We supply fire brigades with special vehicles, and our crews need to put water and mist over walls and onto roofs without standing near the fire. We want a remote-controlled, wheeled firefighting robot that raises a fan mist cannon on a scissor lift.

1. Volume is 20 a year. Build cost is to stay under €95,000 each, with no more than €20,000 of special tooling in all.
2. The water outlet must reach at least 6.5 m above the ground, within 45 s of the lift starting.
3. Our DN65 fire hose couplings have a G2 female thread. With 1.2 MPa at the inlet we need at least 15 L/s. The nozzle is to be rated for 20 L/s at 0.8 MPa and adjust remotely from a jet to a fog of at least 90°.
4. With the jet shut, the fan must carry at least 1 L/s of mist, for 1.5 h on one charge. Our chargers are 48 V.
5. Aim: at least 240° in plan, and from 20° below level to 45° above it at any bearing.
6. The platform is rated for 2000 N, cannon included.
7. Travelling size: at most 3.4 m long, 1.7 m wide (wheels straight) and 2.7 m high. Mass: at most 2400 kg.
8. It drives at 0.9 m/s or more on the level and climbs a 20 % ramp.
9. It sets up in a 3.0 m wide lane, on ground sloping up to 3° in any direction, and stands firm with the full jet pointing any way.
10. A stop button or a lost radio link must stop all motion and shut the water without relying on software. With dead batteries, a crew must be able to lower it and tow it away.
11. Protection is IP54. Fan openings must meet ISO 13857 for fingers.
12. The batteries and the lift's power source must be reachable from the sides.

**Design reasoning**

**The load that shapes everything**

1. *Jet reaction.* At 0.8 MPa water leaves at √(2 × 800,000 / 1000) = 40 m/s, so 20 kg/s pushes back with 800 N. With the cannon's axis 7.2 m up, that tips the machine with 5.8 kN m. Mast, guides and feet are sized around it.

**Reaching 6.5 m from a 3.4 m machine**

2. *Three stages, 2200 mm between pins.* The slider line is 810 mm up and the cannon axis 790 mm above the platform's. At 58°, two stages would need arms of (6500 − 1600) / (2 × sin 58°) = 2.9 m. Add 0.18 m of guide and 0.19 m at each end for outriggers and tow eyes, and the chassis is about 3.45 m long: too long. Four stages fit but add four arms and their pivots. Three put the axis at 1600 + 3 × 2200 × sin 58° = 7.2 m.

3. *Both arm ends slide.* With one end fixed, the mast's centre would move 1100 × (cos 4° − cos 58°) = 514 mm toward it on the way up, and spend foot leverage. Instead 550 mm links join the middle of the base and of the platform to the quarter points of the inner arms, and hold the mast central.

4. *One cylinder across the lower front knee.* Lifting 330 kg of platform and rated load plus half of a 570 kg stack (both masses estimated) takes the most force when folded, at 4°. A cylinder pulling the bottom sliders together would need about 260 kN. Between the bottom and middle inner frames, on brackets standing off the arms, it needs about 52 kN. An 80 mm bore gives 65 kN at 13 MPa. Its 847 mm stroke takes 4.3 L, or 37 s at 7 L/min.

5. *Arms.* These are S355 box, 120 × 60 × 4. Cranked ends let the tubes lie level when folded. At the cylinder beam I estimate 7 kN m in an arm: about 165 MPa in the bare tube, about 105 MPa with 40 × 6 bars above and below. Forks on the middle stage take tongues from the others, so the knee pins work in double shear.

6. *Guides that also hold down.* A sideways jet loads each base slider with 800 N × 6.39 m / 0.77 m / 2 = 3.3 kN, against 2.2 kN of weight. One side therefore lifts, and plain tracks would lose it. Acetal sliders run in folded channels, braced and ribbed for 9 kN down and 5 kN up, in case one pair of arms takes the whole tipping load: 6.6 kN with or against the 2.2.

**Standing firm, then driving away**

7. *Four swing-down legs.* On its tyres, a 2 t machine resists with only 2000 × 9.81 × 0.63 = 12 kN m, and can't level itself. Legs of 800 mm put the feet 2.44 m apart. Even jacked right down, the lever is 1.15 m and the resistance 22 kN m. At 2400 kg, with the jet pointing across a corner, a rear leg, which stands nearer the mast, sees about (6.2 + 1.6) kN × 0.78 m = 6.1 kN m. That is just over its cylinder's rated 6.0 and under the 8.4 peak; at 2.1 t it is 5.5. Those ratings are for moving the leg. Standing, shut check valves hold it: even on the shortest lever, 6.1 kN m / 0.14 m = 44 kN, or 14 MPa in a cylinder built for 25.

8. *Steered front wheels and four hub drives.* Skid steering would ask about 0.7 × 4.9 kN × 0.9 / 1.10 × 0.325 m = 910 N m of each wheel (0.7 friction), and the drives peak at 560. A hydraulic ram and tie rod turn the front pair. The ram gives 1650 N m straight ahead and 1050 at full right lock. Turning both wheels at standstill takes about 955 N m straight ahead at 2 t and 0.7 friction, but about 1250 at that lock, where the inner wheel turns 1.6 times as fast as the outer: the last degrees need the machine rolling. Geared 100:1 from 3000 rpm, the 650 mm tyres run at 1.02 m/s.

**Water past folding joints**

9. *Rigid DN50 riser with swivels at the knees.* Hose bending to 150 mm radius needs 300 mm to turn back, while folded stages are 153 mm apart. Stainless pipe on the left outer arms folds with them. Hoses remain only at the bottom and top, where there is room for their loops.

10. *Inlet held to the frame.* A snagged hose can see the drives' full 4 × 560 / 0.325 = 6.9 kN. The inlet pipe has a 5.5 mm wall, and a stay and a post keep that pull off the 2 mm pipework.

**A head that doesn't fight its own jet**

11. *Jet line through both aiming axes.* The reaction then gives no steady aiming torque. Identical self-locking worm gearmotors drive pan at 5.5:1 and tilt at 5:1, for about 80 and 72 N m. Pan turns on a sealed four-point bearing, with the water swivel in its bore. Tilt runs on spherical bearings, which forgive weld distortion.

12. *Fan around the gun.* The impeller needs 3.8 kW, or 12.5 N m at 2900 rpm; the motor gives 16. Twelve 6 L/min mist nozzles are fed ahead of the gun's valve, so they work with it shut. A 40 mm sleeve stroke changes jet to fog.

**Power, stopping and access**

13. *Side lockers.* Battery and power unit stand low behind gull-wing doors and slide out sideways. One 3 kW pump serves lift, legs and steering, which costs less than a motor for each.

14. *A wired stop chain.* Buttons and radio contacts drop two relays. Drives lose torque, brakes fall in, and the oil and water valves shut. A cable-pulled valve lowers the lift, a hand pump stows the legs, and caps on the hubs free the wheels.

15. *Cables.* They lie flat in clamps along the inner arms, held on both sides of each pivot. The head's leads pass through the lined pan bore.

**Making twenty a year with little tooling**

The cost aim rules out castings for arms' ends and knuckles: their patterns would have only twenty sets a year to pay for them.

- Frame, arms, legs, yoke: sawn box section and laser- or plasma-cut S355 and S235, welded. Lift and steering pivots are bored in line after welding, and shims take up the remaining width.
- Pins: 42CrMo4, turned, hardened and ground; arms, legs and knuckles turn on them in PTFE-lined bushes. The rod through the upper outer knees and the lift cylinder's shaft are cut from bright bar.
- Lockers, guards, boxes: 2 mm sheet, cut and folded. Barrel rolled; cone and bell mouth spun.
- Waterway: 304 pipe and bought elbows, TIG-welded.
- Gears: C45, hobbed; both axes share one pinion design.
- Bought: hub drives, cylinders, swivels, valves, impeller, motors, battery, drivers.

**Assembly and service**

1. Thread the rails through the inner outrigger plates, weld frame and lockers, bore the kingpin holes, fit the inlet pipework.
2. Fit knuckles, tie rod and ram, then electrics, power unit, battery, hub drives and wheels.
3. Pin on legs and feet.
4. Lay in the base sliders and stack the stages upward, fitting the cylinder after the bottom inner frame.
5. Add the riser, the platform with slewing bearing and pan drive, the pan guards and the yoke.
6. Fit the pan swivel and its pipes, then lower in the cannon; fit the tilt pinion, its guards and the doors; run hoses and cables.

For service, four lock pins behind the base sliders hold the raised lift. Clamp couplings let the pan swivel out without cutting pipe.

**Check against the brief**

1. Cost and tooling: not costed, so neither the €95,000 nor the €20,000 is shown; both need a priced parts and tooling list before release. Cut plate, stock sections and repeated parts serve the aim.
2. Height: met, 7.2 m at the axis and 6.9 m at the outlet when aimed 45° down. Time: 37 s calculated; slowing near the ends is to be tested.
3. Inlet thread: met, G2. Flow: 15 L/s needs 0.45 MPa at the nozzle and 0.06 for height, leaving 0.69 MPa for losses; I expect about 18 L/s. Flow, nozzle rating and the 108° fog are to be tested.
4. Mist: 1.2 L/s by nozzle rating. 9.6 kWh over about 4.8 kW gives 2 h. Both to be tested. 48 V: met.
5. Aim: met, 270° and −45° to +50°. Over the platform's ends the controller stops at −27°.
6. Platform: designed for 2000 N, to be load-tested. The head's estimated 160 kg leaves only about 40 kg.
7. Size: met, 3.01 × 1.47 × 2.42 m with the barrel level. Mass: estimated at 2.0 t, or 2.1 t when summed by assembly; to be weighed.
8. Speed: met, 1.02 m/s. Ramp: 5.1 kN needed at 2400 kg (4.6 for the slope, 0.5 for rolling), 5.2 kN rated. A dragged, full hose uses up that margin and calls on the drives' 6.9 kN peak; how long they can hold it has to be worked out before release, and the climb tested. Kerbs need a ramp.
9. Lane: met, 2.7 m while the legs swing. Slope: levelling is met; 3° diagonally asks 160 mm of foot drop to clear the highest tyre, and there are 196. The feet swing only sideways, so on a fore-and-aft slope their pads bear on an edge; that grip is to be tested. A foot that slips could tip the raised lift, so before release the feet must be changed to let their pads lie flat whichever way the ground falls. The model doesn't have this change yet: its feet still swing only sideways. Stability: 22 against 5.8 kN m, to be tested.
10. Stopping and recovery: provided except for stopping the fan, to be tested. The fan has no brake, so it coasts to rest behind its grilles. That falls short of stopping all motion and stays open: its motor must get a brake that drops without power, unless you agree to the coasting; your answer isn't in yet.
11. IP54: to be tested. Fingers: met, 8 mm slots 50 mm from the blades at the rear (ISO 13857 asks 20), 11 mm slots 145 mm away inside (it asks 100).
12. Side access: met, the 740 mm battery and 680 mm power unit slide out of bays 960 mm wide.

Other weak spots: the lower hose union clears the left locker by only 13 mm, and the valve bank's supply runs three coils at a time, so legs go down in pairs.

design.py (build123d, millimetres) builds the pieces and their assembly, and ends with product, the parts list, where each made piece names the folder of its shop programs. Its other words: bodies: what moves as one, the first standing still; joins: how the copies of a body hold; joints: a tree, each at 0 in the pose drawn; stops: copies that meet at the end of a range; loops: pins that close a linkage; couples: gears, screws, belts and cables; rolls: how it runs on the floor; cables: drawn only; order: each copy with the way it comes from, and how far; show: about six seconds of the product at work; along: threaded on before the wire is fixed; carries: the load of its use; yearly: how many are made in a year; spec: the ratings, loads, sizes and flows of such a product; drives: what moves each axis; tools: tool points with their payload. Part 1 of 6:

FILE: design.py
"""Scissor lift firefighting robot: a four-wheel chassis on four outriggers, a three-stage scissor lift and a fan mist cannon.

X points forward, away from the hose inlet; Y to the left; Z up."""

import functools
import math
from collections import defaultdict
from contextlib import contextmanager

from build123d import *


def sin(degrees):
    return math.sin(math.radians(degrees))


def cos(degrees):
    return math.cos(math.radians(degrees))


def tan(degrees):
    return math.tan(math.radians(degrees))


def polar(radius, degrees):
    return radius * cos(degrees), radius * sin(degrees)


# ---------------------------------------------------------------- sizes

# Wheels and hub drives
TYRE_D, TYRE_W, RIM_D, RIM_LIP_D = 650, 200, 380, 416
WHEEL_X, TRACK_Y, AXLE_Z = 900, 630, TYRE_D / 2
STUD_CIRCLE, WHEEL_PILOT, WHEEL_FACE, RIM_DISC = 140, 100, 35, 8  # five M14 studs on 140
DRIVE_Y, DRIVE_PILOT, DRIVE_CIRCLE, DRIVE_PLATE_W = 574, 140, 166, 200

# Frame
PLATE, HEAVY, SHEET, LIGHT = 12, 20, 2, 6
WELD_PLAY = 0.2  # of a hole that is welded round its piece, or that is lined up with another in a welding jig
ROLLED_PLAY = 2  # of a window round the main rail, which is rolled to 0.8 % of its size; the plate hangs on the rail's top face
SHIM_T = 3  # a shim pack as drawn; it is made up, from nothing to twice that, to suit the weldment
RAIL_W, RAIL_H, RAIL_WALL, RAIL_Y, RAIL_Z = 100, 200, 5, 210, 300
RAIL_TOP, RAIL_SIDE = RAIL_Z + RAIL_H / 2, RAIL_Y + RAIL_W / 2
PACKER_L, PACKER_H, AXLE_W = 140, 50, 160
RAIL_PAD_L = 140
AXLE_GAP = RAIL_H + PACKER_H
AXLE_TOP = AXLE_Z + AXLE_GAP / 2 + HEAVY
DECK_Z, TOWER_Y, CAMERA_Z = 760, 440, 690

# Steering of the front axle
KINGPIN_Y, KNUCKLE_Y, THRUST = 510, 585, 2
KNUCKLE_TOP = AXLE_GAP / 2 - SHIM_T - THRUST - 0.25
TIE_EYE, RAM_EYE, RAM_POST = (-190, -50), (190, -60), (WHEEL_X + 190, -RAIL_Y)
EYE_D, EYE_H, TIE_D, STEER_LOCK = 40, 30, 30, 35
STEER_PIN, STEER_SPIGOT, STEER_FLANGE = 25, 6, 5

# Outriggers
REAR_LEG_X, FRONT_LEG_X, LEG_Y = -1290, 1450, 440
LEG_L, LEG_H, LEG_W, LEG_WALL, LEG_END, LEG_GAP = 800, 100, 80, 4, 60, 88
LEG_DROP, LEG_JACK, LEG_STOW = 13, 15, 95
FOOT_W, FOOT_T, FOOT_H, FOOT_WEB_W, FOOT_WEB_Z = 220, 10, 150, 80, 75
LEG_Z = FOOT_H + LEG_L * sin(LEG_DROP)
LEG_ANCHOR, LEG_LUG = polar(215, 108), (710, 95)
LEG_PIN, LEG_SEAT, LEG_BOSS, LEG_KEEPER = 30, 34, 60, 24
RAIL_REAR, RAIL_FRONT = REAR_LEG_X - LEG_GAP / 2, FRONT_LEG_X + LEG_GAP / 2
OUTRIGGER_WAIST, REAR_BAR_L, REAR_BAR_D, REAR_BAR_Y, REAR_BAR_Z = 430, 560, 25, 130, 385
HANDLE_H, REAR_STOP_Y, REAR_STOP_H, TAB_T = 40, 120, 190, 8  # of the lowering handle over the front plate, and of a stop button over the rear one
TOW_Y, TOW_Z, TOW_REACH, TOW_HOLE = RAIL_SIDE - HEAVY / 2, 280, 45, 32  # in line with the rails' outer walls

# Lockers and doors
LOCKER_X, LOCKER_IN, LOCKER_OUT, LOCKER_TOP, BAY_X = 1030, 526, 732, 1050, 480
FLOOR_Z, FLOOR_T, SILL_Y, SILL_Z, SILL_TOP = 244, 4, 659, 313, 345
ARCH_R, SHOULDER_R, DOOR_OPEN = 220, 30, 105
HINGE_Y, HINGE_Z, HINGE_X, HINGE_D, HINGE_L = 659, LOCKER_TOP - SHEET / 2, (-800, 0, 800), 16, 80
HINGE_BOLTS, HINGE_BOLT_Y, HINGE_GAP, LEAF_T = (-25, 25), 24, 5, 6
GUTTER_IN, GUTTER_OUT, GUTTER_Z, GUTTER_LIP, GUTTER_DRAIN = HINGE_Y - 43, HINGE_Y + 31, 1015, 20, (60, 12)
DOOR_TUBE, DOOR_TUBE_L, DOOR_TUBE_Z, DOOR_RIB_W, DOOR_RIB_FOOT = 25, 2000, 1000, 20, 360
STRUT_X, STRUT_LUG, STRUT_FOOT_Y, STRUT_HEAD_Z = 405, 28, 624, 850
LATCH_X, LATCH_Z = 365, 378
DOOR_RIB_X = STRUT_X + PLATE + LIGHT / 2
SHELF_Y, UNIT_PITCH, DRIVER_X, PUMP_DRIVER_X, SENDER_X = 626, 100, 790, -385, 560
SHELF_UNITS = {1: (-DRIVER_X, PUMP_DRIVER_X, SENDER_X, DRIVER_X), -1: (-DRIVER_X, -SENDER_X, SENDER_X, DRIVER_X)}
SHELF_WAYS, WALL_WAYS, WALL_WAY_Z, BAY_WAY_Z = (-260, 260), (-660, 660), 835, 640  # cable ways
SHELF_WAY, WALL_WAY, BAY_WAY = (90, 150, 15), (120, 120, 15), (150, 100, 20)  # width, height and corner radius
BAY_Y, PUMP_Y, PUMP_STAND_W, PUMP_BOLTS = 464, 610, 90, [(x, y) for x in (-160, 160) for y in (-25, 25)]
STAND_L, STAND_W, STAND_H, STAND_T, BATTERY_BOLTS = 560, 340, 100, 3, [(x, y) for x in (-230, 230) for y in (-120, 120)]
FITTING_Z, FITTING_PITCH = (815, 905, 990), 50  # lamp, stop button and aerial

# Scissor lift
ARM_PINS, ARM_L, ARM_H, ARM_W, ARM_WALL = 2200, 1880, 120, 60, 4
FOLDED, RAISED, STAGES = 4, 58, 3
PIN_X, PIN_UP = polar(ARM_PINS / 2, FOLDED)  # the cranked ends let the tubes lie level when folded
SPAN, HALF_RISE = polar(ARM_PINS / 2, RAISED)
BASE_Z = DECK_Z + 50
TOP_Z = BASE_Z + 2 * STAGES * HALF_RISE
INNER_Y, OUTER_Y = 260, 330
INNER_FACE = INNER_Y - ARM_W / 2
TONGUE_T, EAR_T, EAR_R, WASHER_T = 25, 10, 40, 3
FORK_W = ARM_W - ARM_WALL
KNEE_SHIM_T = (FORK_W - TONGUE_T) / 2 - EAR_T - WASHER_T - 0.25
TONGUE_TANG_L, TANG_H = 30, 90
DOUBLER_L, DOUBLER_W = 600, 40
PIN_D, SEAT_D, BUSH_L, BOSS_D, BOSS_L, KEEPER, FLANGE_T = 35, 39, 25, 75, 66.5, 27.5, 6
RELIEF_R, RELIEF_L, RELIEF_RAMP = 0.6, 4, 15  # grinding relief at the shoulder of a pin
KEEPER_WAY = 205
CROSS, CROSS_AT, BASE_CROSS = 60, ((-780, -120, 860), (-860,), (-860, -120)), (-1005, -35)
CROSS_PAD_L, CROSS_PAD_T = 140, 10
BEAM, BEAM_X = 100, 520
GUARD_FROM, GUARD_TO, GUARD_Y, GUARD_DEPTH = -860, -330, 245, 225
GUARD_SHOULDER = 65  # slants under each inner arm, which sinks as the folded stack settles on its pads
REST_PAD_X = -880  # between the doubler and the end of the arm above
LOWER_ANCHOR, UPPER_ANCHOR, SHAFT_D, LIFT_EYE_W, ROD_EYE_W = (620, -150), (403, 90), 60, 100, 28
HOLDER_L, HOLDER_W, HOLDER_T, HOLDER_PITCH = 100, 30, 8, 70  # axle holder DIN 15058
SLOT_DEPTH, SLOT_WIDTHS = 9, {-1: 8.4, 1: 14}  # one slot locates the shaft, the other takes up the welded frame's width
HOLDER_Z = SHAFT_D / 2 - SLOT_DEPTH + HOLDER_W / 2 + 0.2
LINK_L, LINK_T, LINK_PIN, LINK_SPIGOT = ARM_PINS / 4, 10, 20, 2
LINK_GRIP = LINK_T + 2 * SHIM_T + 0.5  # an eye between its two shim packs
PAD_FACE = INNER_FACE - PLATE
POST_FACE = PAD_FACE - LINK_GRIP
LINK_Y = (POST_FACE + PAD_FACE - LINK_T) / 2
CHANNEL_Y, CHANNEL_H, CHANNEL_W, CHANNEL_T, CHANNEL_L = 410, 100, 45, 5, 2380
SLIDER_L, SLIDER_W, SLIDER_PIN, SLIDER_CHAMFER = 100, 37.5, 30, 4
SLIDER_Y = CHANNEL_Y - CHANNEL_T - 0.5 - SLIDER_W
SLIDER_BOSS_D, SLIDER_BOSS_L, LINE_BORE = 60, 90, 0.8  # LINE_BORE: what a pivot's bore keeps until its frame is welded
BRACE, BRACE_L, CHANNEL_RIB_T, CHANNEL_RIB_H = 50, WHEEL_X - PLATE / 2 - BAY_X - LIGHT, 10, 28
BRACE_Y, CHANNEL_RIB_X = CHANNEL_Y - BRACE / 2, (round(SPAN) - 30, round(SPAN) + 30, 740)
LOCK_PIN, LOCK_X, LOCK_STOW_X = 16, 645, 1170  # behind the raised lift's sliders, and stowed beyond their travel

# The harness up the lift lies flat in clamps, on brackets that reach in from the left inner arms, links and posts
CLAMP_L, CLAMP_W, CLAMP_H, CLAMP_WINDOW, CLAMP_WEB, CLAMP_PITCH, BRACKET_TIP = 76, 25, 24, (30, 12.5), 10, 78, 22
ARM_LANE, BEAM_LANE, LINK_LANE, KNEE_CLAMP, LINK_CLAMPS = CROSS / 2 + CLAMP_H / 2, BEAM / 2 + 7, 29, 915, (200, 400)
ARM_CLAMPS = (  # place along the arm, height of the cables, and number of clamps: the second is for the cylinder's hoses, and without one they lie on a cross member
    ((-400, ARM_LANE, 2), (-230, ARM_LANE, 2), (-100, ARM_LANE, 0), (110, -ARM_LANE, 2), *[(x, -ARM_LANE, 1) for x in (450, 765, KNEE_CLAMP)]),
    (*[(x, -ARM_LANE, 1) for x in (-KNEE_CLAMP, -570, -230, 110, 380)], (480, -BEAM_LANE, 0), (560, -BEAM_LANE, 0), (660, -ARM_LANE, 1), (KNEE_CLAMP, -ARM_LANE, 1)),
    [(x, -ARM_LANE, 1) for x in (-KNEE_CLAMP, -570, -230, 110, 400)],
)
BASE_CLAMP, TOP_CLAMP, YOKE_CLAMP_Z = (20, 705), (60, 50), 500

# Platform; heights are from the line of its sliders
PLATFORM_L, PLATFORM_FLANGE, SQUARE = 2480, 110, 50
PLATFORM_BEAM_X, BEARER_X, BEARER_H = -760, 370, 80
DECK_T, DECK_W, TRAY_X, TRAY_L = 8, 600, 650, 440
HEAD_BOX_X, FAN_DRIVER_AT = -240, (255, 140)  # under the deck, out of the jet's reach
PLATFORM_TOP = CHANNEL_H / 2
DECK_UNDER = PLATFORM_TOP + BEARER_H

# Waterway: DN50 stainless pipe and short-radius weld elbows
PIPE_D, PIPE_WALL, ELBOW, TEE = 60.3, 2, 51, 64
PIPE_BORE, PIPE_HOLE, PIPE_WAY = PIPE_D - 2 * PIPE_WALL, PIPE_D + WELD_PLAY, 61
NEAR_PIPE_Y, FAR_PIPE_Y, SWIVEL_STUB, RISER_END = 412, 478, 70, 200  # the risers end that far short of their arms' centres
SADDLE_H, SADDLE_BOLT = FAR_PIPE_Y - OUTER_Y - ARM_W / 2, 42
INLET_X, INLET_Y, INLET_Z, MAIN_Z, MAIN_TURN_X, VALVE_L = -1150, 520, 700, RAIL_TOP + SADDLE_H, -435, 130
INLET_WALL, INLET_POST_W, INLET_POST_Z = 5.5, 84, 335  # schedule 80; the post's fork, and the middle of its pad on the rail's side
FEED_Z, FEED_SADDLE_Y, SWIVEL_L, TAIL_L = 85, 270, 70, 80
BAY_TAIL_DOWN, FEED_TAIL_UP = 12, 20  # the hose unions lean away from their risers, which widens the folded hoses' loops
SHORT_TAIL, LONG_TAIL, GRIP_L, GRIP_GAP = 84, 230, 60, 2  # the swivels' tails from their axes, and the couplings on them
NIPPLE_L, NIPPLE_THREAD, G2 = 50, 25, (59.614, 2.309)  # ISO 228
STRAP_DRAW = 0.5  # the gap that a pipe strap's screws draw shut

# Pan and tilt
PAN, TILT, TILT_Z = 90, 10, 790
PAN_STOPS, TILT_STOPS = (-138, 138), (-48, 53)  # the controller keeps 3 degrees short of the buffers
PAN_LUG_R, STOP_ARM_R, STOP_ARM_W, STOP_ARM_T, STOP_ARM_WAY, BUFFER_H, BUFFER_UP = 340, 120, 30, 10, 210, 15, 27
MODULE, PAN_TEETH, TILT_TEETH, PINION_TEETH, GEAR_W, BACKLASH = 3, 110, 100, 20, 20, 0.2
PAN_CENTRES, TILT_CENTRES = MODULE * (PAN_TEETH + PINION_TEETH) / 2, MODULE * (TILT_TEETH + PINION_TEETH) / 2
TILT_PINION_WAY, GEARMOTOR_BOLTS, GEARMOTOR_PILOT, PINION_BORE, PINION_REACH = -54, 60, 40, 18, 65
SLEW_D, SLEW_H, SLEW_OUTER_CIRCLE, SLEW_INNER_CIRCLE, SLEW_BORE = 300, 40, 276, 184, 160
SLEW_SEAT, LINER_BORE, LINER_DOWN, LINER_UP = 2, 150, 50, 8  # the deck's recess, and the spigots of the pan spacer
PAN_GEAR_Z, PAN_SPACER_D, TURNTABLE_T = DECK_UNDER + DECK_T - SLEW_SEAT + SLEW_H, 210, 10
TURNTABLE_Z = PAN_GEAR_Z + GEAR_W + TURNTABLE_T  # on a spacer as thick as itself
PAN_GUARD_L, PAN_GUARD_Y, PAN_GUARD_H, PAN_GUARD_FOOT = 238, 186, 63, 26
PAN_GUARD_BOLTS = [(x, s * (PAN_GUARD_Y + 16)) for x in (115, 215) for s in (-1, 1)]
TILT_GUARD_Y, TILT_GUARD_W, TILT_GUARD_BOLTS = 379, 40, ((55, 120), (15, 135))
POST_Y, POST_W, POST_T, BLOCK_H, BLOCK_W, BLOCK_BOLT = 410, 100, 50, 60, 40, 70
POST_L = TILT_Z - BLOCK_H - PLATE - TURNTABLE_Z - TURNTABLE_T
TURN_PIPE_Z = FEED_Z + 2 * ELBOW + SWIVEL_L
TRUNNION_D, TRUNNION_SEAT, TRUNNION_Y, TRUNNION_L, TRUNNION_SOCKET, TILT_GEAR_CIRCLE = 60, 85, 335, 135, 15, 106
BALL_D, BALL_W, BALL_RING_D, BALL_RING_W = 80, 44, 90, 36  # spherical plain bearing GE 60, ISO 12240-1
BALL_SEAT, BALL_JOURNAL = BALL_RING_D - 0.03, TRUNNION_D + 0.02  # N7 and m6
BALL_Y, BLOCK_R, BLOCK_LIP_D, COVER_T, COVER_CIRCLE = POST_Y + (BLOCK_W - BALL_RING_W) / 2, 57, 82, 4, 102
DOWEL, DOWEL_X = 8, 30
TILT_SWIVEL_Y = TRUNNION_Y + TRUNNION_L - NIPPLE_THREAD
RISER_Y = -TILT_SWIVEL_Y - SWIVEL_L - ELBOW

# Cannon; lengths are along the barrel, from the tilt axis
BARREL_R, BARREL_REAR, BARREL_FRONT, MOUTH, MOUTH_R = 315, -270, 120, 420, 261
BELL_L, BELL_R, GRILLE_CIRCLE, WIRE = 45, 362, 702, 8
CAGE_R, CAGE_LEG, CAGE_SLANT, CAGE_SPOKE, CAGE_HOOPS = 332, 32, 64, 215, (100, 200)
MOTOR_U, MOTOR_D, MOTOR_RING_CIRCLE, MOTOR_RING_D = -190, 180, 215, 250
MOTOR_FLANGE, MOTOR_CIRCLE, MOTOR_SPIGOT, FAN_SHAFT, FAN_SHAFT_L = 160, 130, (110, 3.5), 28, 60  # IEC 60072 flange FT130 (B14) and shaft 28 x 60
FAN_HUB_D, FAN_HUB_L, FAN_BOSS_D, FAN_BOSS_L, BLADES, VANES = 150, 50, 56, 25, 6, 6
FAN_BORE_L = FAN_SHAFT_L + 1
BLADE_SECTIONS = ((65, 64, 9, 40), (190, 70, 7, 20), (308, 52, 4, 13))  # radius, chord, thickness and pitch
RING_R, RING_TUBE, RING_WALL, MIST_NOZZLES, RING_FEED_U, RING_FEED_R, RING_FEED_HOLE = 245, 30, 3, 12, 94, 242, 11
SOCKET_L, SOCKET_HOLE, INNER_GRILLE_U = 12, 8, -68
NOZZLE_U, NOZZLE_L, NOZZLE_D, SLEEVE_U, SLEEVE_L, PATTERN, ACTUATOR_Z = 300, 120, 70, 335, 130, 40, 75
GUN_VALVE_U, FLARE_L, FLARE_R = 124, 8, 46
SENSOR_U, SENSOR_Y = 300, 332
BARREL_WAY, BARREL_WAY_U = 56, 82  # for cables

# Control boxes
BOX_L, POWER_L, BOX_W, BOX_H, LID_POST_D = 400, 580, 170, 100, 14  # the chassis's power box is the head's box drawn out toward +X
POWER_END, POWER_X = POWER_L - BOX_L / 2, BOX_L - POWER_L
BOX_POSTS = [(x, y) for x in (-175, 175) for y in (-70, 70)]
POWER_POSTS = [(x, y) for x in (-175, 100, POWER_END - 25) for y in (-70, 70)]
BOARD_X, BOARD_L, BOARD_W, BOARD_T, BOARD_R, STANDOFF = -78, 160, 110, 1.6, 3, 10
BOARD_HOLES = [(x, y) for x in (-73, 73) for y in (-48, 48)]
JACKS = dict(zip((
    "radio", "water valve", "supply", "rear right limit", "rear left limit", "angle sensor",
    "valve bank", "video sender", "left lamp", "left stop", "front left limit", "front right limit",
    "right lamp", "right stop", "contactor", "level sensor", "drivers", "radio stop",
    "rear stop",
), [(x, y) for x in (-58, -41, -21, 0) for y in (-41, -29, -17, 17, 29, 41)]))  # keyed sockets on the board
BOX_UNIT_X, BOX_UNIT_BOLT, GROMMETS, GROMMET_D = 55, 58, ((-40, 52), (40, 52)), 70
PRECHARGE_X, PRECHARGE_PITCH, STUD_X, STUD_Y, STUD_H = 103, 38, 22, 37, 62
FUSE_X, FUSE_FOOT, FUSE_INLET, FUSE_WAYS, FUSE_PITCH, BATTERY_WAY = 125, (45, 72), 15, 8, 16, 72
PLUS_TIER, MINUS_TIER, LUG_L, BATTERY_LUG_L, BUS_W, BUS_T = (65, 34), (95, 8), 25, 40, 25, 4  # each tier's front edge and height; the barrels of the cable lugs
BUS_L = FUSE_X + FUSE_INLET - BOX_UNIT_X - STUD_X
UNIT_HOLES = [(s * UNIT_PITCH / 2, 0) for s in (-1, 1)]
FITTING_HOLES = [(s * FITTING_PITCH / 2, 0) for s in (-1, 1)]
SENSOR_BOLTS, LEVEL_X = (-35, 35), 48  # of the inclinometers; the level sensor lies that far ahead of the rear axle

S355, S235, DC01, STAINLESS = "structural steel S355", "mild steel S235", "steel DC01", "stainless steel 304"
PIN_STEEL, C45, ALUMINIUM, BRONZE, COPPER = "alloy steel 42CrMo4", "steel C45", "aluminium 6061-T6", "phosphor bronze", "copper"
RED, WHITE, BLACK, GREY, ZINC = "#d0161b paint", "#ecece8 paint", "#1c1c1f paint", "#55585c paint", "zinc steel"

# ---------------------------------------------------------------- ways of building

X, Y, Z = Vector(1, 0, 0), Vector(0, 1, 0), Vector(0, 0, 1)
UP = (Align.CENTER, Align.CENTER, Align.MIN)
DOWN = (Align.CENTER, Align.CENTER, Align.MAX)
PIECES = {}


def made(name, material, finish, **more):
    """Lists a piece that the shop makes."""
    PIECES[name] = {"folder": name.lower().replace(" ", "_"), "material": material, "finish": finish, **more}
    return functools.cache


def bought(name, sold_as, finish=None, grams=None, **more):
    """Lists a standard part or a unit that is sold as such."""
    PIECES[name] = {"bought": sold_as, **({"finish": finish} if finish else {}), **({"grams": grams} if grams else {}), **more}
    return functools.cache


def tapped(d, spots, z0, z1, male=False, pitch=None):
    """The threads of a bought unit, along its Z."""
    pitch = pitch or {4: 0.7, 5: 0.8, 6: 1, 8: 1.25, 10: 1.5, 12: 1.75, 14: 2}[d]
    return [{"male": male, "d": d, "pitch": pitch, "from": [x, y, z0], "to": [x, y, z1]} for x, y in spots]


def circle_of(diameter, count, start=0):
    return [polar(diameter / 2, start + 360 * k / count) for k in range(count)]


def square_of(side):
    return [(x, y) for x in (-side / 2, side / 2) for y in (-side / 2, side / 2)]


def outline(*corners):
    """A face whose edge runs anticlockwise through points (x, y) and round circles (x, y, radius); a negative radius is a hollow."""
    stops = [(Vector(c[0], c[1]), c[2] if len(c) > 2 else 0) for c in corners]
    sides = []
    for (a, ra), (b, rb) in zip(stops, stops[1:] + stops[:1]):
        way = math.degrees(math.atan2((b - a).Y, (b - a).X) - math.asin((rb - ra) / (b - a).length)) - 90
        sides.append((way, a + Vector(*polar(ra, way)), b + Vector(*polar(rb, way))))
    edges = []
    for (centre, radius), (way_in, _, start), (way_out, end, far) in zip(stops, sides[-1:] + sides, sides):
        if radius:
            turn = (way_out - way_in) % 360 if radius > 0 else -((way_in - way_out) % 360)
            edges.append(Edge.make_three_point_arc(start, centre + Vector(*polar(radius, way_in + turn / 2)), end))
        edges.append(Edge.make_line(end, far))
    return Face(Wire(edges))


def folded(points, thickness, radius):
    """The section of a folded sheet: points along its right-hand face, with that inside radius at each bend."""
    points = [Vector(*p) for p in points]
    ways = [(b - a).normalized() for a, b in zip(points, points[1:])]
    skins = []
    for depth in (0, thickness):
        here, edges = points[0] + Z.cross(ways[0]) * depth, []
        for corner, a, b in zip(points[1:], ways, ways[1:]):
            outer = radius + thickness if a.cross(b).Z > 0 else -radius
            centre = corner - a * (abs(outer) * tan(a.get_angle(b) / 2)) + Z.cross(a) * outer
            start, middle, end = (centre - Z.cross(w.normalized()) * (outer - depth) for w in (a, a + b, b))
            edges += [Edge.make_line(here, start), Edge.make_three_point_arc(start, middle, end)]
            here = end
        skins.append(edges + [Edge.make_line(here, points[-1] + Z.cross(ways[-1]) * depth)])
    ends = [Edge.make_line(skins[0][k] @ t, skins[1][k] @ t) for k, t in ((0, 0), (-1, 1))]
    return Face(Wire(skins[0] + skins[1] + ends))


def holes(diameter, spots, depth=None, plane=Plane.XY):
    """Holes at spots on a plane of the part being built: through all, or from the plane to a depth."""
    with BuildPart() as tools:
        with Locations(plane), Locations(*spots):
            Cylinder(diameter / 2, abs(depth or 3000), align=(UP if depth > 0 else DOWN) if depth else Align.CENTER)
    return tools.part


def flat(thickness, shape, *hole_sets):
    """A plate on XY, with sets of holes (diameter, spots)."""
    with BuildPart() as plate:
        with BuildSketch():
            add(shape)
            for diameter, spots in hole_sets:
                with Locations(*spots):
                    Circle(diameter / 2, mode=Mode.SUBTRACT)
        extrude(amount=thickness)
    return plate.part


def rounded(length, width, radius=5, x=0, y=0):
    return outline(*[(x + i * (length / 2 - radius), y + j * (width / 2 - radius), radius) for i, j in ((1, -1), (1, 1), (-1, 1), (-1, -1))])


def box_tube(length, width, height, wall, *cross_holes):
    """A length of hollow section along X, about its middle, with holes (diameter, x) across its width."""
    with BuildPart() as tube:
        with BuildSketch(Plane.YZ):
            RectangleRounded(width, height, 2 * wall)
            RectangleRounded(width - 2 * wall, height - 2 * wall, wall, mode=Mode.SUBTRACT)
        extrude(amount=length / 2, both=True)
        for diameter, x in cross_holes:
            with Locations(Plane.XZ), Locations((x, 0)):
                Hole(diameter / 2)
    return tube.part


def round_tube(length, diameter=PIPE_D, wall=PIPE_WALL):
    """A length of round tube along X, from 0."""
    with BuildPart() as tube:
        with BuildSketch(Plane.YZ):
            Circle(diameter / 2)
            Circle(diameter / 2 - wall, mode=Mode.SUBTRACT)
        extrude(amount=length)
    return tube.part


def turned(*profile):
    """A profile of (radius, z) revolved about Z."""
    with BuildPart() as part:
        with BuildSketch(Plane.XZ):
            with BuildLine():
                Polyline(*profile, close=True)
            make_face()
        revolve(axis=Axis.Z)
    return part.part


def collar(outside, bore, length, edge=0.5):
    """A ring on z = 0 with its four edges chamfered."""
    R, r, c = outside / 2, bore / 2, edge
    return turned((r + c, 0), (R - c, 0), (R, c), (R, length - c), (R - c, length), (r + c, length), (r, length - c), (r, c))


def keyed_bore(diameter, key, depth):
    """A bore with a DIN 6885 keyway toward +X."""
    with BuildSketch() as bore:
        Circle(diameter / 2)
        Rectangle(diameter / 2 + depth, key, align=(Align.MIN, Align.CENTER))
    return bore.sketch


def teeth(count):
    """The outline of a 20 degree involute spur gear, with a tooth on +X."""
    pitch = MODULE * count / 2
    base, root, tip = pitch * cos(20), pitch - 1.25 * MODULE, pitch + MODULE
    involute = lambda r: math.degrees(math.sqrt(max((r / base) ** 2 - 1, 0)) - math.acos(min(base / r, 1)))
    half = lambda r: 90 / count - math.degrees(BACKLASH / 2 / pitch) + involute(pitch) - involute(r)
    low = max(base, root)
    flank = [low + (tip - low) * f for f in (0, 0.1, 0.3, 0.65, 1)]
    edges = []
    for k in range(count):
        middle = 360 * k / count
        for side in (-1, 1):
            spots = [polar(r, middle + side * half(r)) for r in flank]
            edges += [Edge.make_three_point_arc(*spots[:3]), Edge.make_three_point_arc(*spots[2:])] if low > root else [Edge.make_three_point_arc(spots[0], spots[3], spots[4])]
            if low > root:
                edges.append(Edge.make_line(polar(root, middle + side * half(low)), spots[0]))
        edges.append(Edge.make_three_point_arc(*(polar(tip, middle + s * half(tip)) for s in (-1, 0, 1))))
        edges.append(Edge.make_three_point_arc(polar(root, middle + half(low)), polar(root, middle + 180 / count), polar(root, middle + 360 / count - half(low))))
    return Face(Wire(edges))


# ---------------------------------------------------------------- frame; cross plates are drawn in Y and Z of the robot


@made("Main rail", S355, RED)
def make_main_rail():
    return box_tube(RAIL_FRONT - RAIL_REAR, RAIL_W, RAIL_H, RAIL_WALL)


@made("Packer", S355, RED)
def make_packer():
    return box_tube(PACKER_L, RAIL_W, PACKER_H, 4)


@made("Rear axle bar", S355, RED)
def make_rear_axle_bar():
    with BuildPart() as bar:
        Box(AXLE_W, 2 * KNUCKLE_Y, HEAVY, align=UP)
        add(holes(6, [(LEVEL_X, y) for y in SENSOR_BOLTS]), mode=Mode.SUBTRACT)
    return bar.part


@made("Front axle plate", S355, RED)
def make_front_axle_plate():
    w = AXLE_W / 2
    shape = outline((w, -RAIL_SIDE), (w, RAIL_SIDE), (0, KINGPIN_Y, 45), (-w, RAIL_SIDE), (-w, -RAIL_SIDE), (0, -KINGPIN_Y, 45))
    return flat(HEAVY, shape, (LEG_PIN + WELD_PLAY, [(0, s * KINGPIN_Y) for s in (-1, 1)]), (8, [(0, s * (KINGPIN_Y - LEG_KEEPER)) for s in (-1, 1)]))


def drive_plate(height):
    """The seat of a hub drive: its pilot and six screws."""
    w, h = DRIVE_PLATE_W / 2, height / 2
    return flat(PLATE, outline((w, -h), (w, h), (-w, h), (-w, -h)), (DRIVE_PILOT + 0.5, [(0, 0)]), (11, circle_of(DRIVE_CIRCLE, 6)))


@made("Rear drive plate", S355, RED)
def make_rear_drive_plate():
    return drive_plate(AXLE_GAP)


@made("Tower", S355, RED)
def make_tower():
    with BuildPart() as tower:
        with BuildSketch():
            half = [(TOWER_Y, AXLE_TOP), (TOWER_Y, DECK_Z), (355, DECK_Z), (335, DECK_Z - 20)]
            add(outline(*half, *[(-y, z) for y, z in half[::-1]]))
            with Locations((-RAIL_Y, AXLE_TOP), (RAIL_Y, AXLE_TOP)):  # ways for the water main and the hoses
                SlotOverall(2 * (MAIN_Z - AXLE_TOP + 45), 80, rotation=90, mode=Mode.SUBTRACT)
            with Locations((0, 570)):
                RectangleRounded(220, 110, 30, mode=Mode.SUBTRACT)
        extrude(amount=PLATE)
        add(holes(14, [(0, CAMERA_Z)]), mode=Mode.SUBTRACT)
        add(holes(6.6, [(s * FITTING_PITCH / 2, CAMERA_Z) for s in (-1, 1)]), mode=Mode.SUBTRACT)
    return tower.part


@made("Bulkhead", S235, RED)
def make_bulkhead():
    edge = LOCKER_OUT - 2 * SHEET
    return flat(LIGHT, outline((RAIL_SIDE, FLOOR_Z), (SILL_Y, FLOOR_Z), (edge, SILL_Z), (edge, DECK_Z), (RAIL_SIDE, DECK_Z)))


def counterbored(part, diameter, spots, depth, z):
    """The piece with seats for spigots, in its bottom face (z = 0) or its top one."""
    with BuildPart() as seated:
        add(part)
        add(holes(diameter, spots, -depth if z else depth, Plane.XY.offset(z)), mode=Mode.SUBTRACT)
    return seated.part


def centring_post(height, *more_holes):
    """Carries the fixed end of a centring link, at its origin."""
    plate = flat(PLATE, outline((-100, -height), (100, -height), (0, 0, 26)), (8, [(0, 0)]), *more_holes)
    return counterbored(plate, LINK_PIN, [(0, 0)], LINK_SPIGOT, 0)


@made("Base post", S355, RED)
def make_base_post():
    return centring_post(BASE_Z - RAIL_TOP)


@made("Rail pad", S355, RED)
def make_rail_pad():
    return flat(PLATE, rounded(RAIL_PAD_L, RAIL_W, 10))  # leads a post's load past the rail's thin face into its corners


@made("Ram post", S355, RED)
def make_ram_post():
    height = AXLE_Z + KNUCKLE_TOP - RAIL_TOP - PLATE
    post = turned((0, 0), (24, 0), (25, 1), (25, height - 1), (24, height), (6, height), (6, height - 28), (0, height - 28))
    return counterbored(post, STEER_PIN, [(0, 0)], STEER_SPIGOT, height)


def outrigger_plate():
    ay, az = LEG_Y + LEG_ANCHOR[0], LEG_Z + LEG_ANCHOR[1]
    half = [(290, 205, 30), (LEG_Y, LEG_Z, 55), (ay, az, 45), (250, OUTRIGGER_WAIST + 40, -40)]
    pins = [(s * y, z) for s in (-1, 1) for y, z in ((LEG_Y, LEG_Z), (ay, az))]
    return flat(PLATE, outline(*half, *[(-y, z, r) for y, z, r in half[::-1]]), (LEG_PIN + WELD_PLAY, pins), (8, [(y, z - LEG_KEEPER) for y, z in pins]))


@made("Outer outrigger plate", S355, RED)
def make_outer_outrigger_plate():
    return outrigger_plate()


@made("Inner outrigger plate", S355, RED)
def make_inner_outrigger_plate():
    with BuildPart() as plate:
        add(outrigger_plate())
        with BuildSketch():
            with Locations(*[(s * RAIL_Y, RAIL_Z - ROLLED_PLAY / 2) for s in (-1, 1)]):
                RectangleRounded(RAIL_W + ROLLED_PLAY, RAIL_H + ROLLED_PLAY, 1.6 * RAIL_WALL)
        extrude(amount=PLATE, mode=Mode.SUBTRACT)
    return plate.part


@made("Tow eye", S355, RED)
def make_tow_eye():
    r = TOW_HOLE / 2 + HEAVY  # takes a 3.25 t shackle: to tow, to lash, to lift from a spreader, or to anchor the hose's strap
    return flat(HEAVY, outline((-TOW_REACH, -60), (0, 0, r), (-TOW_REACH, 60)), (TOW_HOLE, [(0, 0)]))


@made("Rear bar", S235, "#8c8a86 paint")
def make_rear_bar():
    with BuildPart() as bar:
        Cylinder(REAR_BAR_D / 2, REAR_BAR_L, rotation=(0, 90, 0), align=UP)
    return bar.part


@made("Handle tab", S235, RED)
def make_handle_tab():
    return flat(LIGHT, outline((-45, -HANDLE_H), (45, -HANDLE_H), (35, 15, 10), (-35, 15, 10)), (14, [(0, 0)]), (6.6, FITTING_HOLES))


@made("Stop tab", S235, RED)
def make_stop_tab():
    return flat(TAB_T, outline((-60, -REAR_STOP_H), (60, -REAR_STOP_H), (30, 25, 10), (-30, 25, 10)), (14, [(0, 0)]), (6.6, FITTING_HOLES))


def channel(length, top_flange, arms):
    """A guide for the sliders along X: the outside of its web on y = 0, open toward -Y; the arms lie above (1) or below (-1)."""
    h = CHANNEL_H / 2
    with BuildPart() as guide:
        with BuildSketch(Plane.YZ):
            add(folded([(-CHANNEL_W, -h), (0, -h), (0, h), (-top_flange, h)], CHANNEL_T, CHANNEL_T))
        extrude(amount=length / 2, both=True)
        with BuildSketch():  # room for the centre pin of the folded arms
            with Locations((0, -CHANNEL_W)):
                RectangleRounded(100, 32, 8)
        extrude(amount=arms * h, mode=Mode.SUBTRACT)
    return guide.part


LIMIT_SWITCH_X = (round(SPAN), -round(PIN_X))


@made("Guide channel", S235, RED)
def make_guide_channel():
    with BuildPart() as guide:
        add(channel(CHANNEL_L, CHANNEL_W, 1))
        add(holes(18, [(x, 0) for x in LIMIT_SWITCH_X], plane=Plane.XZ), mode=Mode.SUBTRACT)  # M18 x 1 for the limit switches
        add(holes(LOCK_PIN + 0.5, [(k * x, BRACE_Y - CHANNEL_Y) for x in (LOCK_X, LOCK_STOW_X) for k in (-1, 1)]), mode=Mode.SUBTRACT)
    return guide.part


@made("Channel brace", S355, RED)
def make_channel_brace():
    with BuildPart() as brace:  # from bulkhead to tower, under the 9 kN with which a slider of the raised lift presses down
        add(box_tube(BRACE_L, BRACE, BRACE, 3))
        add(holes(LOCK_PIN + 2, [(LOCK_X - BAY_X - LIGHT - BRACE_L / 2, 0)], BRACE), mode=Mode.SUBTRACT)
    return brace.part


@made("Channel rib", S355, RED)
def make_channel_rib():
    h, deep, foot = CHANNEL_H / 2, CHANNEL_RIB_H, 10 - BRACE - CHANNEL_H / 2  # holds the top flange against the 5 kN with which a slider lifts
    return flat(CHANNEL_RIB_T, outline((0, foot), (10, foot), (deep, -h), (deep - 15, h + deep - 15, 15), (2 - CHANNEL_W, h + 10), (2 - CHANNEL_W, h), (0, h)))


# ---------------------------------------------------------------- lockers, drawn as on the left side


@made("Bay floor", S235, RED)
def make_bay_floor():
    edge = LOCKER_OUT - 2 * SHEET
    with BuildPart() as floor:
        with BuildSketch(Plane.YZ):
            add(folded([(RAIL_SIDE, FLOOR_Z), (SILL_Y, FLOOR_Z), (edge, SILL_Z), (edge, SILL_TOP)], FLOOR_T, FLOOR_T))
        extrude(amount=BAY_X, both=True)
        drains = [(x, middle + y) for middle, bolts in ((BAY_Y, BATTERY_BOLTS), (PUMP_Y, PUMP_BOLTS)) for x, y in bolts]
        add(holes(22, drains), mode=Mode.SUBTRACT)  # they are the key's way to the screws in the stands too
    return floor.part


def stand(width, bolts):
    """A bridge as high as the sill: what it carries slides out, stays dry and leaves the drains open."""
    half = STAND_L / 2
    with BuildPart() as bridge:
        with BuildSketch(Plane.XZ):
            add(folded([(half, -STAND_H), (half, 0), (-half, 0), (-half, -STAND_H)], STAND_T, STAND_T))
        extrude(amount=width / 2, both=True)
        add(holes(9, bolts), mode=Mode.SUBTRACT)
    return bridge.part


@made("Battery stand", S235, RED)
def make_battery_stand():
    return stand(STAND_W, BATTERY_BOLTS)


@made("Pump stand", S235, RED)
def make_pump_stand():
    return stand(PUMP_STAND_W, PUMP_BOLTS)


@made("Bay wall", DC01, RED)
def make_bay_wall():
    with BuildPart() as wall:
        with BuildSketch(Plane.YZ):
            add(folded([(425, DECK_Z), (RAIL_SIDE, DECK_Z), (RAIL_SIDE, RAIL_TOP - 30)], SHEET, SHEET))
        extrude(amount=BAY_X, both=True)
        with BuildSketch(Plane.XZ):  # ways for water, oil and cables
            with Locations((MAIN_TURN_X, MAIN_Z)):
                Circle(35)
            with Locations(*[(x, BAY_WAY_Z) for x in SHELF_WAYS]):
                RectangleRounded(*BAY_WAY)
        extrude(amount=-RAIL_SIDE - 10, mode=Mode.SUBTRACT)
    return wall.part


def hinge_seats(side):
    """The notches and screw holes for the hinges, in the locker's lip (-1) or the door's (1)."""
    with BuildPart() as tools:
        with Locations(*[(x, HINGE_Y, HINGE_Z) for x in HINGE_X]):
            Box(HINGE_L + 2, HINGE_D + 2, 2 * SHEET)
            with Locations(*[(x, side * HINGE_BOLT_Y) for x in HINGE_BOLTS]):
                Cylinder(3.3, 2 * SHEET)
    return tools.part


def locker_shell(side, bolts, ways):
    with BuildPart() as shell:
        with BuildSketch(Plane.YZ):
            add(folded([(HINGE_Y - HINGE_GAP / 2, LOCKER_TOP), (LOCKER_IN, LOCKER_TOP), (LOCKER_IN, DECK_Z), (LOCKER_OUT - 6, DECK_Z)], SHEET, SHEET))
        extrude(amount=LOCKER_X - SHEET, both=True)
        add(hinge_seats(-1), mode=Mode.SUBTRACT)
        with Locations((STRUT_X, LOCKER_OUT, DECK_Z)):  # way for the gas spring and the door's rib beside it
            Box(50, 130, 10, mode=Mode.SUBTRACT)
        with Locations((-DOOR_RIB_X, LOCKER_OUT, DECK_Z)):  # way for the other rib
            Box(16, 52, 10, mode=Mode.SUBTRACT)
        with BuildSketch(Plane.XY.offset(DECK_Z)):  # screws and cable ways of the shelf
            with Locations(*[(x + s * UNIT_PITCH / 2, SHELF_Y) for x in SHELF_UNITS[side] for s in (-1, 1)], *[(x, SHELF_Y + y) for x, y in bolts]):
                Circle(3.3)
            with Locations(*[(x, SHELF_Y) for x in ways]):
                RectangleRounded(*SHELF_WAY)
        extrude(amount=SHEET, mode=Mode.SUBTRACT)
        with BuildSketch(Plane.XZ.offset(-LOCKER_IN)):
            with Locations(*[(x, WALL_WAY_Z) for x in WALL_WAYS]):
                RectangleRounded(*WALL_WAY)
        extrude(amount=-SHEET, mode=Mode.SUBTRACT)
    return shell.part


@made("Locker shell", DC01, RED)
def make_locker_shell():
    return locker_shell(1, BOX_POSTS, SHELF_WAYS)


@made("Battery locker shell", DC01, RED)
def make_battery_locker_shell():
    return locker_shell(-1, [(POWER_X + x, y) for x, y in POWER_POSTS], SHELF_WAYS[1:])  # the right one, whose shelf carries the power box


@made("Gutter", DC01, RED)
def make_gutter():
    with BuildPart() as gutter:  # catches what comes through the hinge line, and drains through both ends of the locker
        with BuildSketch(Plane.YZ):
            add(folded([(GUTTER_IN, LOCKER_TOP - SHEET), (GUTTER_IN, GUTTER_Z), (GUTTER_OUT, GUTTER_Z), (GUTTER_OUT, GUTTER_Z + GUTTER_LIP)], SHEET, SHEET))
        extrude(amount=LOCKER_X - SHEET, both=True)
    return gutter.part


def locker_end(*hole_sets):
    edge, under, r = LOCKER_OUT - 2 * SHEET, LOCKER_TOP - 2 * SHEET, SHOULDER_R - SHEET
    step = HINGE_Y - HINGE_GAP
    with BuildPart() as end:
        add(flat(SHEET, outline((LOCKER_IN, DECK_Z), (edge, DECK_Z), (edge - r, under - r, r), (step, under), (step, LOCKER_TOP), (LOCKER_IN, LOCKER_TOP)), *hole_sets))
        with BuildSketch():  # the gutter's drain
            with Locations(((GUTTER_IN + GUTTER_OUT) / 2, GUTTER_Z + SHEET + GUTTER_DRAIN[1] / 2)):
                SlotOverall(*GUTTER_DRAIN)
        extrude(amount=SHEET, mode=Mode.SUBTRACT)
    return end.part


@made("Locker rear", DC01, RED)
def make_locker_rear():
    return locker_end()


@made("Locker front", DC01, RED)
def make_locker_front():
    return locker_end((14, [(SHELF_Y, z) for z in FITTING_Z]), (6.6, [(SHELF_Y + s * FITTING_PITCH / 2, z) for z in FITTING_Z for s in (-1, 1)]))


@made("Door", DC01, RED)
def make_door():
    with BuildPart() as door:
        with BuildSketch(Plane.YZ):
            add(folded([(LOCKER_OUT, SILL_Z), (LOCKER_OUT, LOCKER_TOP), (HINGE_Y + HINGE_GAP / 2, LOCKER_TOP)], SHEET, SHOULDER_R))
        extrude(amount=LOCKER_X, both=True)
        add(hinge_seats(1), mode=Mode.SUBTRACT)
        with BuildSketch(Plane.XZ):
            with Locations(*[(s * (BAY_X + 10 + 500), DECK_Z - 500) for s in (-1, 1)]):  # wheel arches
                RectangleRounded(1000, 1000, ARCH_R)
            with Locations((-LATCH_X, LATCH_Z), (LATCH_X, LATCH_Z)):
                Circle(11)
        extrude(amount=-LOCKER_OUT, mode=Mode.SUBTRACT)
    return door.part


@made("Door tube", S235, RED)
def make_door_tube():
    return box_tube(DOOR_TUBE_L, DOOR_TUBE, DOOR_TUBE, 2)  # carries the gas spring's moment along the door


@made("Door rib", S235, RED)
def make_door_rib():
    with BuildPart() as rib:
        Box(DOOR_TUBE_Z - DOOR_TUBE / 2 - DOOR_RIB_FOOT, DOOR_RIB_W, LIGHT, align=(Align.MIN, Align.CENTER, Align.CENTER))
    return rib.part


@made("Strut lug", S235, RED)
def make_strut_lug():
    return flat(PLATE, outline((-20, -STRUT_LUG), (20, -STRUT_LUG), (0, 0, 12)), (8, [(0, 0)]))


def pivot_sleeve(diameter, bore, length, flange, rim=4):
    """A flanged sleeve that one screw clamps down; an eye turns on it. The foot stands on z = 0."""
    R, r, F, top = diameter / 2 - 0.03, bore / 2, flange / 2, length + rim
    return turned((r, 0), (R - 0.5, 0), (R, 0.5), (R, length), (F - 0.5, length), (F, length + 0.5), (F, top - 0.5), (F - 0.5, top), (r, top))


@made("Strut sleeve", STAINLESS, "stainless steel")
def make_strut_sleeve():
    return pivot_sleeve(13, 8.5, 10.5, 19)


# ---------------------------------------------------------------- steering; knuckle plates have the kingpin at their origin


def knuckle_plate(rear_arm, front_arm):
    w, out = DRIVE_PLATE_W / 2, KNUCKLE_Y - KINGPIN_Y
    rear = [(-w, 5), (*TIE_EYE, 24), (-90, -65, -25)] if rear_arm else [(-w, 40)]
    front = [(90, -70, -25), (*RAM_EYE, 24), (w, 5)] if front_arm else [(w, 40)]
    eyes = [TIE_EYE] * rear_arm + [RAM_EYE] * front_arm
    return flat(HEAVY, outline((w, out), (-w, out), *rear, (0, 0, 44), *front), (LEG_SEAT, [(0, 0)]), *[(12, eyes)] * bool(eyes))


@made("Knuckle foot", S355, RED)
def make_knuckle_foot():
    return knuckle_plate(False, False)


@made("Steering arm", S355, RED)
def make_steering_arm():
    return counterbored(knuckle_plate(True, False), STEER_PIN, [TIE_EYE], STEER_SPIGOT, 0)


@made("Steering lever", S355, RED)
def make_steering_lever():
    return counterbored(knuckle_plate(True, True), STEER_PIN, [TIE_EYE, RAM_EYE], STEER_SPIGOT, HEAVY)


@made("Knuckle web", S355, RED)
def make_knuckle_web():
    return drive_plate(2 * (KNUCKLE_TOP - HEAVY))

def flanged_pin(diameter, length, keeper, tip=None):
    """A pin along +Z from the underside of its flange, which a keeper screw holds; tip: (diameter, length) of a further step."""
    F = keeper + 7.5
    journals = [(diameter / 2 - 0.025, 0, length), *([(tip[0] / 2 - 0.025, length, length + tip[1])] if tip else [])]
    profile = [(0, -FLANGE_T), (F - 0.5, -FLANGE_T), (F, 0.5 - FLANGE_T), (F, -0.5), (F - 0.5, 0)]
    for r, z0, z1 in journals:
        profile += [(r - RELIEF_R, z0), (r - RELIEF_R, z0 + RELIEF_L - RELIEF_R / tan(RELIEF_RAMP)), (r, z0 + RELIEF_L), (r, z1 - 1), (r - 1, z1)]
    with BuildPart() as pin:
        add(turned(*profile, (0, profile[-1][1])))
        roots = [edge for edge in pin.edges().filter_by(GeomType.CIRCLE) for r, z0, _ in journals if abs(edge.radius - r + RELIEF_R) + abs(edge.arc_center.Z - z0) < 0.01]
        fillet(roots, RELIEF_R)
        add(holes(8.5, [(keeper, 0)]), mode=Mode.SUBTRACT)
    return pin.part


@made("Kingpin", PIN_STEEL, ZINC)
def make_kingpin():
    return flanged_pin(LEG_PIN, 2 * HEAVY + SHIM_T + THRUST + 2, LEG_KEEPER)


def washer(outside, bore, thickness):
    with BuildPart() as ring:
        with BuildSketch():
            Circle(outside / 2)
            Circle(bore / 2, mode=Mode.SUBTRACT)
        extrude(amount=thickness)
    return ring.part


@made("Kingpin washer", BRONZE, "bronze")
def make_kingpin_washer():
    return washer(64, LEG_PIN + 0.5, THRUST)


TIE_L = 2 * (KINGPIN_Y + TIE_EYE[1])


@made("Tie rod", S235, GREY)
def make_tie_rod():
    return round_tube(TIE_L - EYE_D, TIE_D - 5, 3)


@made("Tie rod eye", S355, GREY)
def make_tie_rod_eye():
    return collar(EYE_D, STEER_PIN, EYE_H)


@made("Steering sleeve", BRONZE, "bronze")
def make_steering_sleeve():
    return pivot_sleeve(STEER_PIN, 12.5, STEER_SPIGOT + EYE_H + 0.5, 35, STEER_FLANGE)


# ---------------------------------------------------------------- outriggers


@made("Leg", S355, RED)
def make_leg():
    return box_tube(LEG_L + 2 * LEG_END, LEG_W, LEG_H, LEG_WALL, (LEG_BOSS + WELD_PLAY, -LEG_L / 2), (LEG_BOSS + WELD_PLAY, LEG_L / 2))


@made("Leg boss", S355, RED)
def make_leg_boss():
    return collar(LEG_BOSS, LEG_SEAT, LEG_GAP - 1, 1)


@made("Leg lug", S355, RED)
def make_leg_lug():
    foot = -LEG_LUG[1] - 10
    return flat(PLATE, outline((-85, foot + 15, 15), (20, foot + 15, 15), (0, 0, 40)), (LEG_PIN + WELD_PLAY, [(0, 0)]), (8, [(0, -LEG_KEEPER)]))


@made("Leg pin", PIN_STEEL, ZINC)
def make_leg_pin():
    return flanged_pin(LEG_PIN, LEG_GAP + 2 * PLATE + 2, LEG_KEEPER)


@made("Foot pad", S235, RED)
def make_foot_pad():
    return flat(FOOT_T, rounded(FOOT_W, FOOT_W, 30))


@made("Foot cheek", S355, RED)
def make_foot_cheek():
    foot = FOOT_T - FOOT_H
    shape = outline((-75, foot), (75, foot), (75, foot + 10), (85, foot + 65, -45), (0, 0, 40), (-85, foot + 65, -45), (-75, foot + 10))
    return flat(PLATE, shape, (LEG_PIN + WELD_PLAY, [(0, 0)]), (8, [(0, -LEG_KEEPER)]))


@made("Foot web", S355, RED)
def make_foot_web():
    with BuildPart() as web:
        Box(FOOT_WEB_W, LEG_GAP, FOOT_T, align=UP)  # ties the cheeks and stops the foot's swing
    return web.part


# ---------------------------------------------------------------- scissor lift


@made("Arm", S355, WHITE)
def make_arm():
    return box_tube(ARM_L, ARM_W, ARM_H, ARM_WALL, (BOSS_D + WELD_PLAY, 0))


def crank(thickness, bore, tang_l):
    """The cranked end of an arm, with its pin at the origin. Its tang goes through the tube's cap, its shoulders butt on it."""
    end, h, inner = ARM_L / 2 - PIN_X, ARM_H / 2, TANG_H / 2
    x = end + PLATE
    tang = [(x, h), (x, inner), (x - tang_l, inner), (x - tang_l, -inner), (x, -inner), (x, -h)]
    shape = outline(*[(u, v - PIN_UP) for u, v in tang], (end + 35, 30 - h - PIN_UP, 30), (0, 0, EAR_R))
    return flat(thickness, shape, (bore, [(0, 0)]), (8, [polar(KEEPER, KEEPER_WAY)]))


@made("Tongue", S355, WHITE)
def make_tongue():
    return crank(TONGUE_T, SEAT_D, TONGUE_TANG_L)


@made("Arm cap", S355, WHITE)
def make_arm_cap():
    with BuildPart() as cap:  # leads the tongue's 2 kN m and 29 kN into all four walls of the tube, and shuts it
        with BuildSketch():
            RectangleRounded(ARM_W, ARM_H, 2 * ARM_WALL)
            Rectangle(TONGUE_T + WELD_PLAY, TANG_H + WELD_PLAY, mode=Mode.SUBTRACT)
        extrude(amount=PLATE)
    return cap.part


@made("Fork ear", S355, WHITE)
def make_fork_ear():
    return crank(EAR_T, PIN_D + WELD_PLAY, PLATE)


@made("Fork cap", S355, WHITE)
def make_fork_cap():
    with BuildPart() as cap:  # leads the two ears' 2.5 kN m and 30 kN into the tube at 85 MPa; its notches are welded full
        with BuildSketch():
            RectangleRounded(ARM_W, ARM_H, 2 * ARM_WALL)
            with Locations(*[(s * (FORK_W / 2 - WELD_PLAY / 2), 0) for s in (-1, 1)]):
                Rectangle(2 * EAR_T, TANG_H + WELD_PLAY, mode=Mode.SUBTRACT)
        extrude(amount=PLATE)
    return cap.part


@made("Slider boss", S355, WHITE)
def make_slider_boss():
    return collar(SLIDER_BOSS_D, SEAT_D, SLIDER_BOSS_L, 1)  # carries the long pin from an inner arm's tongue out to its slider


@made("Doubler", S355, WHITE)
def make_doubler():
    with BuildPart() as bar:
        Box(DOUBLER_L, DOUBLER_W, LIGHT, align=UP)  # over and under the cylinder beam, where the arm bears 7 kN m
    return bar.part


@made("Inner boss", S355, WHITE)
def make_inner_boss():
    return collar(BOSS_D, SEAT_D, BOSS_L, 1)


@made("Outer boss", S355, WHITE)
def make_outer_boss():
    with BuildPart() as boss:
        add(collar(BOSS_D, PIN_D + 0.05, BOSS_L, 1))
        add(holes(8, [(KEEPER, 0)], 20), mode=Mode.SUBTRACT)
    return boss.part


@made("Cross tube", S355, WHITE)
def make_cross_tube():
    return box_tube(2 * (INNER_FACE - CROSS_PAD_T), CROSS, CROSS, 4)


@made("Cross pad", S355, WHITE)
def make_cross_pad():
    return flat(CROSS_PAD_T, rounded(CROSS_PAD_L, ARM_H - ARM_WALL, 20))  # welded into the arm's corners, it keeps a cross tube's moment off the 4 mm wall


@made("Base cross tube", S355, WHITE)
def make_base_cross_tube():
    return box_tube(2 * INNER_Y - TONGUE_T, CROSS, CROSS + 20, 4)


@made("Cylinder beam", S355, WHITE)
def make_cylinder_beam():
    return box_tube(2 * INNER_FACE, BEAM, BEAM, 6)


@made("Cylinder lug", S355, WHITE)
def make_cylinder_lug():
    x, z = BEAM_X - BEAM / 2 - UPPER_ANCHOR[0], BEAM / 2 - UPPER_ANCHOR[1]  # the beam's corner, from the pin
    shape = outline((x, z - 85), (x, z), (x + 85, z), (x + 85, z + 10), (0, 0, 45), (x - 10, z - 85))
    return flat(PLATE, shape, (PIN_D + WELD_PLAY, [(0, 0)]), (8, [(KEEPER, 0)]))


SENSOR_HOLES = [(x, -LOWER_ANCHOR[1]) for x in SENSOR_BOLTS]
HOLDER_HOLES = [(s * HOLDER_PITCH / 2, HOLDER_Z) for s in (-1, 1)]


@made("Hanger", S355, WHITE)
def make_hanger():
    top = 25 - LOWER_ANCHOR[1]
    return flat(PLATE, outline((0, 0, 58), (115, top, 20), (-115, top, 20)), (SHAFT_D + WELD_PLAY, [(0, 0)]), (6, SENSOR_HOLES), (12, HOLDER_HOLES))


SHAFT_END, HOLDER_Y = INNER_FACE + 4, PAD_FACE - HOLDER_T / 2


@made("Cylinder shaft", PIN_STEEL, ZINC)
def make_cylinder_shaft():
    r = SHAFT_D / 2
    with BuildPart() as shaft:  # the bar comes quenched and tempered; an axle holder lies in each slot, on the side that the cylinder doesn't load
        add(turned((0, -SHAFT_END), (r - 1.5, -SHAFT_END), (r, 1.5 - SHAFT_END), (r, SHAFT_END - 1.5), (r - 1.5, SHAFT_END), (0, SHAFT_END)))
        for end, width in SLOT_WIDTHS.items():
            with Locations((0, r, end * HOLDER_Y)):
                Box(SHAFT_D, 2 * SLOT_DEPTH, width, mode=Mode.SUBTRACT)
    return shaft.part


SPACER_L = PAD_FACE - HOLDER_T - LIFT_EYE_W / 2 - 0.4


@made("Shaft spacer", S235, WHITE)
def make_shaft_spacer():
    return round_tube(SPACER_L, 70, 4.5)  # sawn to suit the welded frame


PANEL_L = CROSS_AT[2][1] - CROSS_AT[2][0] - CROSS  # set back between its two cross tubes, which frame it


@made("Arm panel", DC01, WHITE)
def make_arm_panel():
    return flat(SHEET, rounded(PANEL_L, 2 * (INNER_FACE - CROSS_PAD_T) - 1), (70, [(85 - PANEL_L / 2, 0)]))


@made("Cylinder guard", DC01, WHITE)
def make_cylinder_guard():
    flange = -ARM_H / 2 - SHEET
    half = [(GUARD_Y, -GUARD_DEPTH), (GUARD_Y, flange - GUARD_SHOULDER), (GUARD_Y + GUARD_SHOULDER, flange), (OUTER_Y + ARM_W / 2 - 12, flange)]
    with BuildPart() as guard:
        with BuildSketch(Plane.YZ.offset(GUARD_FROM)):
            add(folded([(-y, z) for y, z in half[::-1]] + half, SHEET, SHEET))
        extrude(amount=GUARD_TO - GUARD_FROM)
    return guard.part


@made("Link pad", S355, WHITE)
def make_link_pad():
    return counterbored(flat(PLATE, rounded(90, 60, 12), (8, [(0, 0)])), LINK_PIN, [(0, 0)], LINK_SPIGOT, PLATE)


@made("Centring link", S355, WHITE)
def make_centring_link():
    return flat(LINK_T, outline((0, 0, 20), (LINK_L, 0, 20)), (LINK_PIN, [(0, 0), (LINK_L, 0)]))


@made("Link tie", S235, WHITE)
def make_link_tie():
    return round_tube(2 * LINK_Y, 25, 3)


@made("Link sleeve", BRONZE, "bronze")
def make_link_sleeve():
    return pivot_sleeve(LINK_PIN, 8.5, LINK_SPIGOT + LINK_GRIP, 30)


def clamp_bar(clamps):
    """A flat bar along Y from its welded end, tapped for that many clamps."""
    with BuildPart() as bar:
        Box(CLAMP_W, clamps * CLAMP_PITCH + BRACKET_TIP, LIGHT, align=(Align.CENTER, Align.MIN, Align.CENTER))
        add(holes(6, [(0, CLAMP_PITCH * (k + 1)) for k in range(clamps)]), mode=Mode.SUBTRACT)
    return bar.part


@made("Cable bracket", S235, WHITE)
def make_cable_bracket():
    return clamp_bar(1)


@made("Hose bracket", S235, WHITE)
def make_hose_bracket():
    return clamp_bar(2)


@made("Head bracket", S235, RED, folder="cable_bracket")
def make_head_bracket():
    return make_cable_bracket()


@made("Base bracket", S235, RED, folder="hose_bracket")
def make_base_bracket():
    return make_hose_bracket()


CENTRE_PIN_L = OUTER_Y - INNER_Y + BOSS_L + 0.3


@made("Centre pin", PIN_STEEL, ZINC)
def make_centre_pin():
    with BuildPart() as pin:
        add(flanged_pin(PIN_D, CENTRE_PIN_L, KEEPER))
        add(holes(12, [(0, 0)], -26, Plane.XY.offset(CENTRE_PIN_L)), mode=Mode.SUBTRACT)
    return pin.part


@made("Knee pin", PIN_STEEL, ZINC)
def make_knee_pin():
    return flanged_pin(PIN_D, FORK_W + 3, KEEPER)


@made("Long slider pin", PIN_STEEL, ZINC)
def make_long_slider_pin():
    return flanged_pin(SEAT_D, SLIDER_Y - 0.25 - SHIM_T - INNER_Y + TONGUE_T / 2, KEEPER, (SLIDER_PIN, SHIM_T + SLIDER_W - 2))


@made("Short slider pin", PIN_STEEL, ZINC)
def make_short_slider_pin():
    return flanged_pin(SEAT_D, SLIDER_Y - 0.25 - SHIM_T - OUTER_Y + TONGUE_T / 2, KEEPER, (SLIDER_PIN, SHIM_T + SLIDER_W - 2))
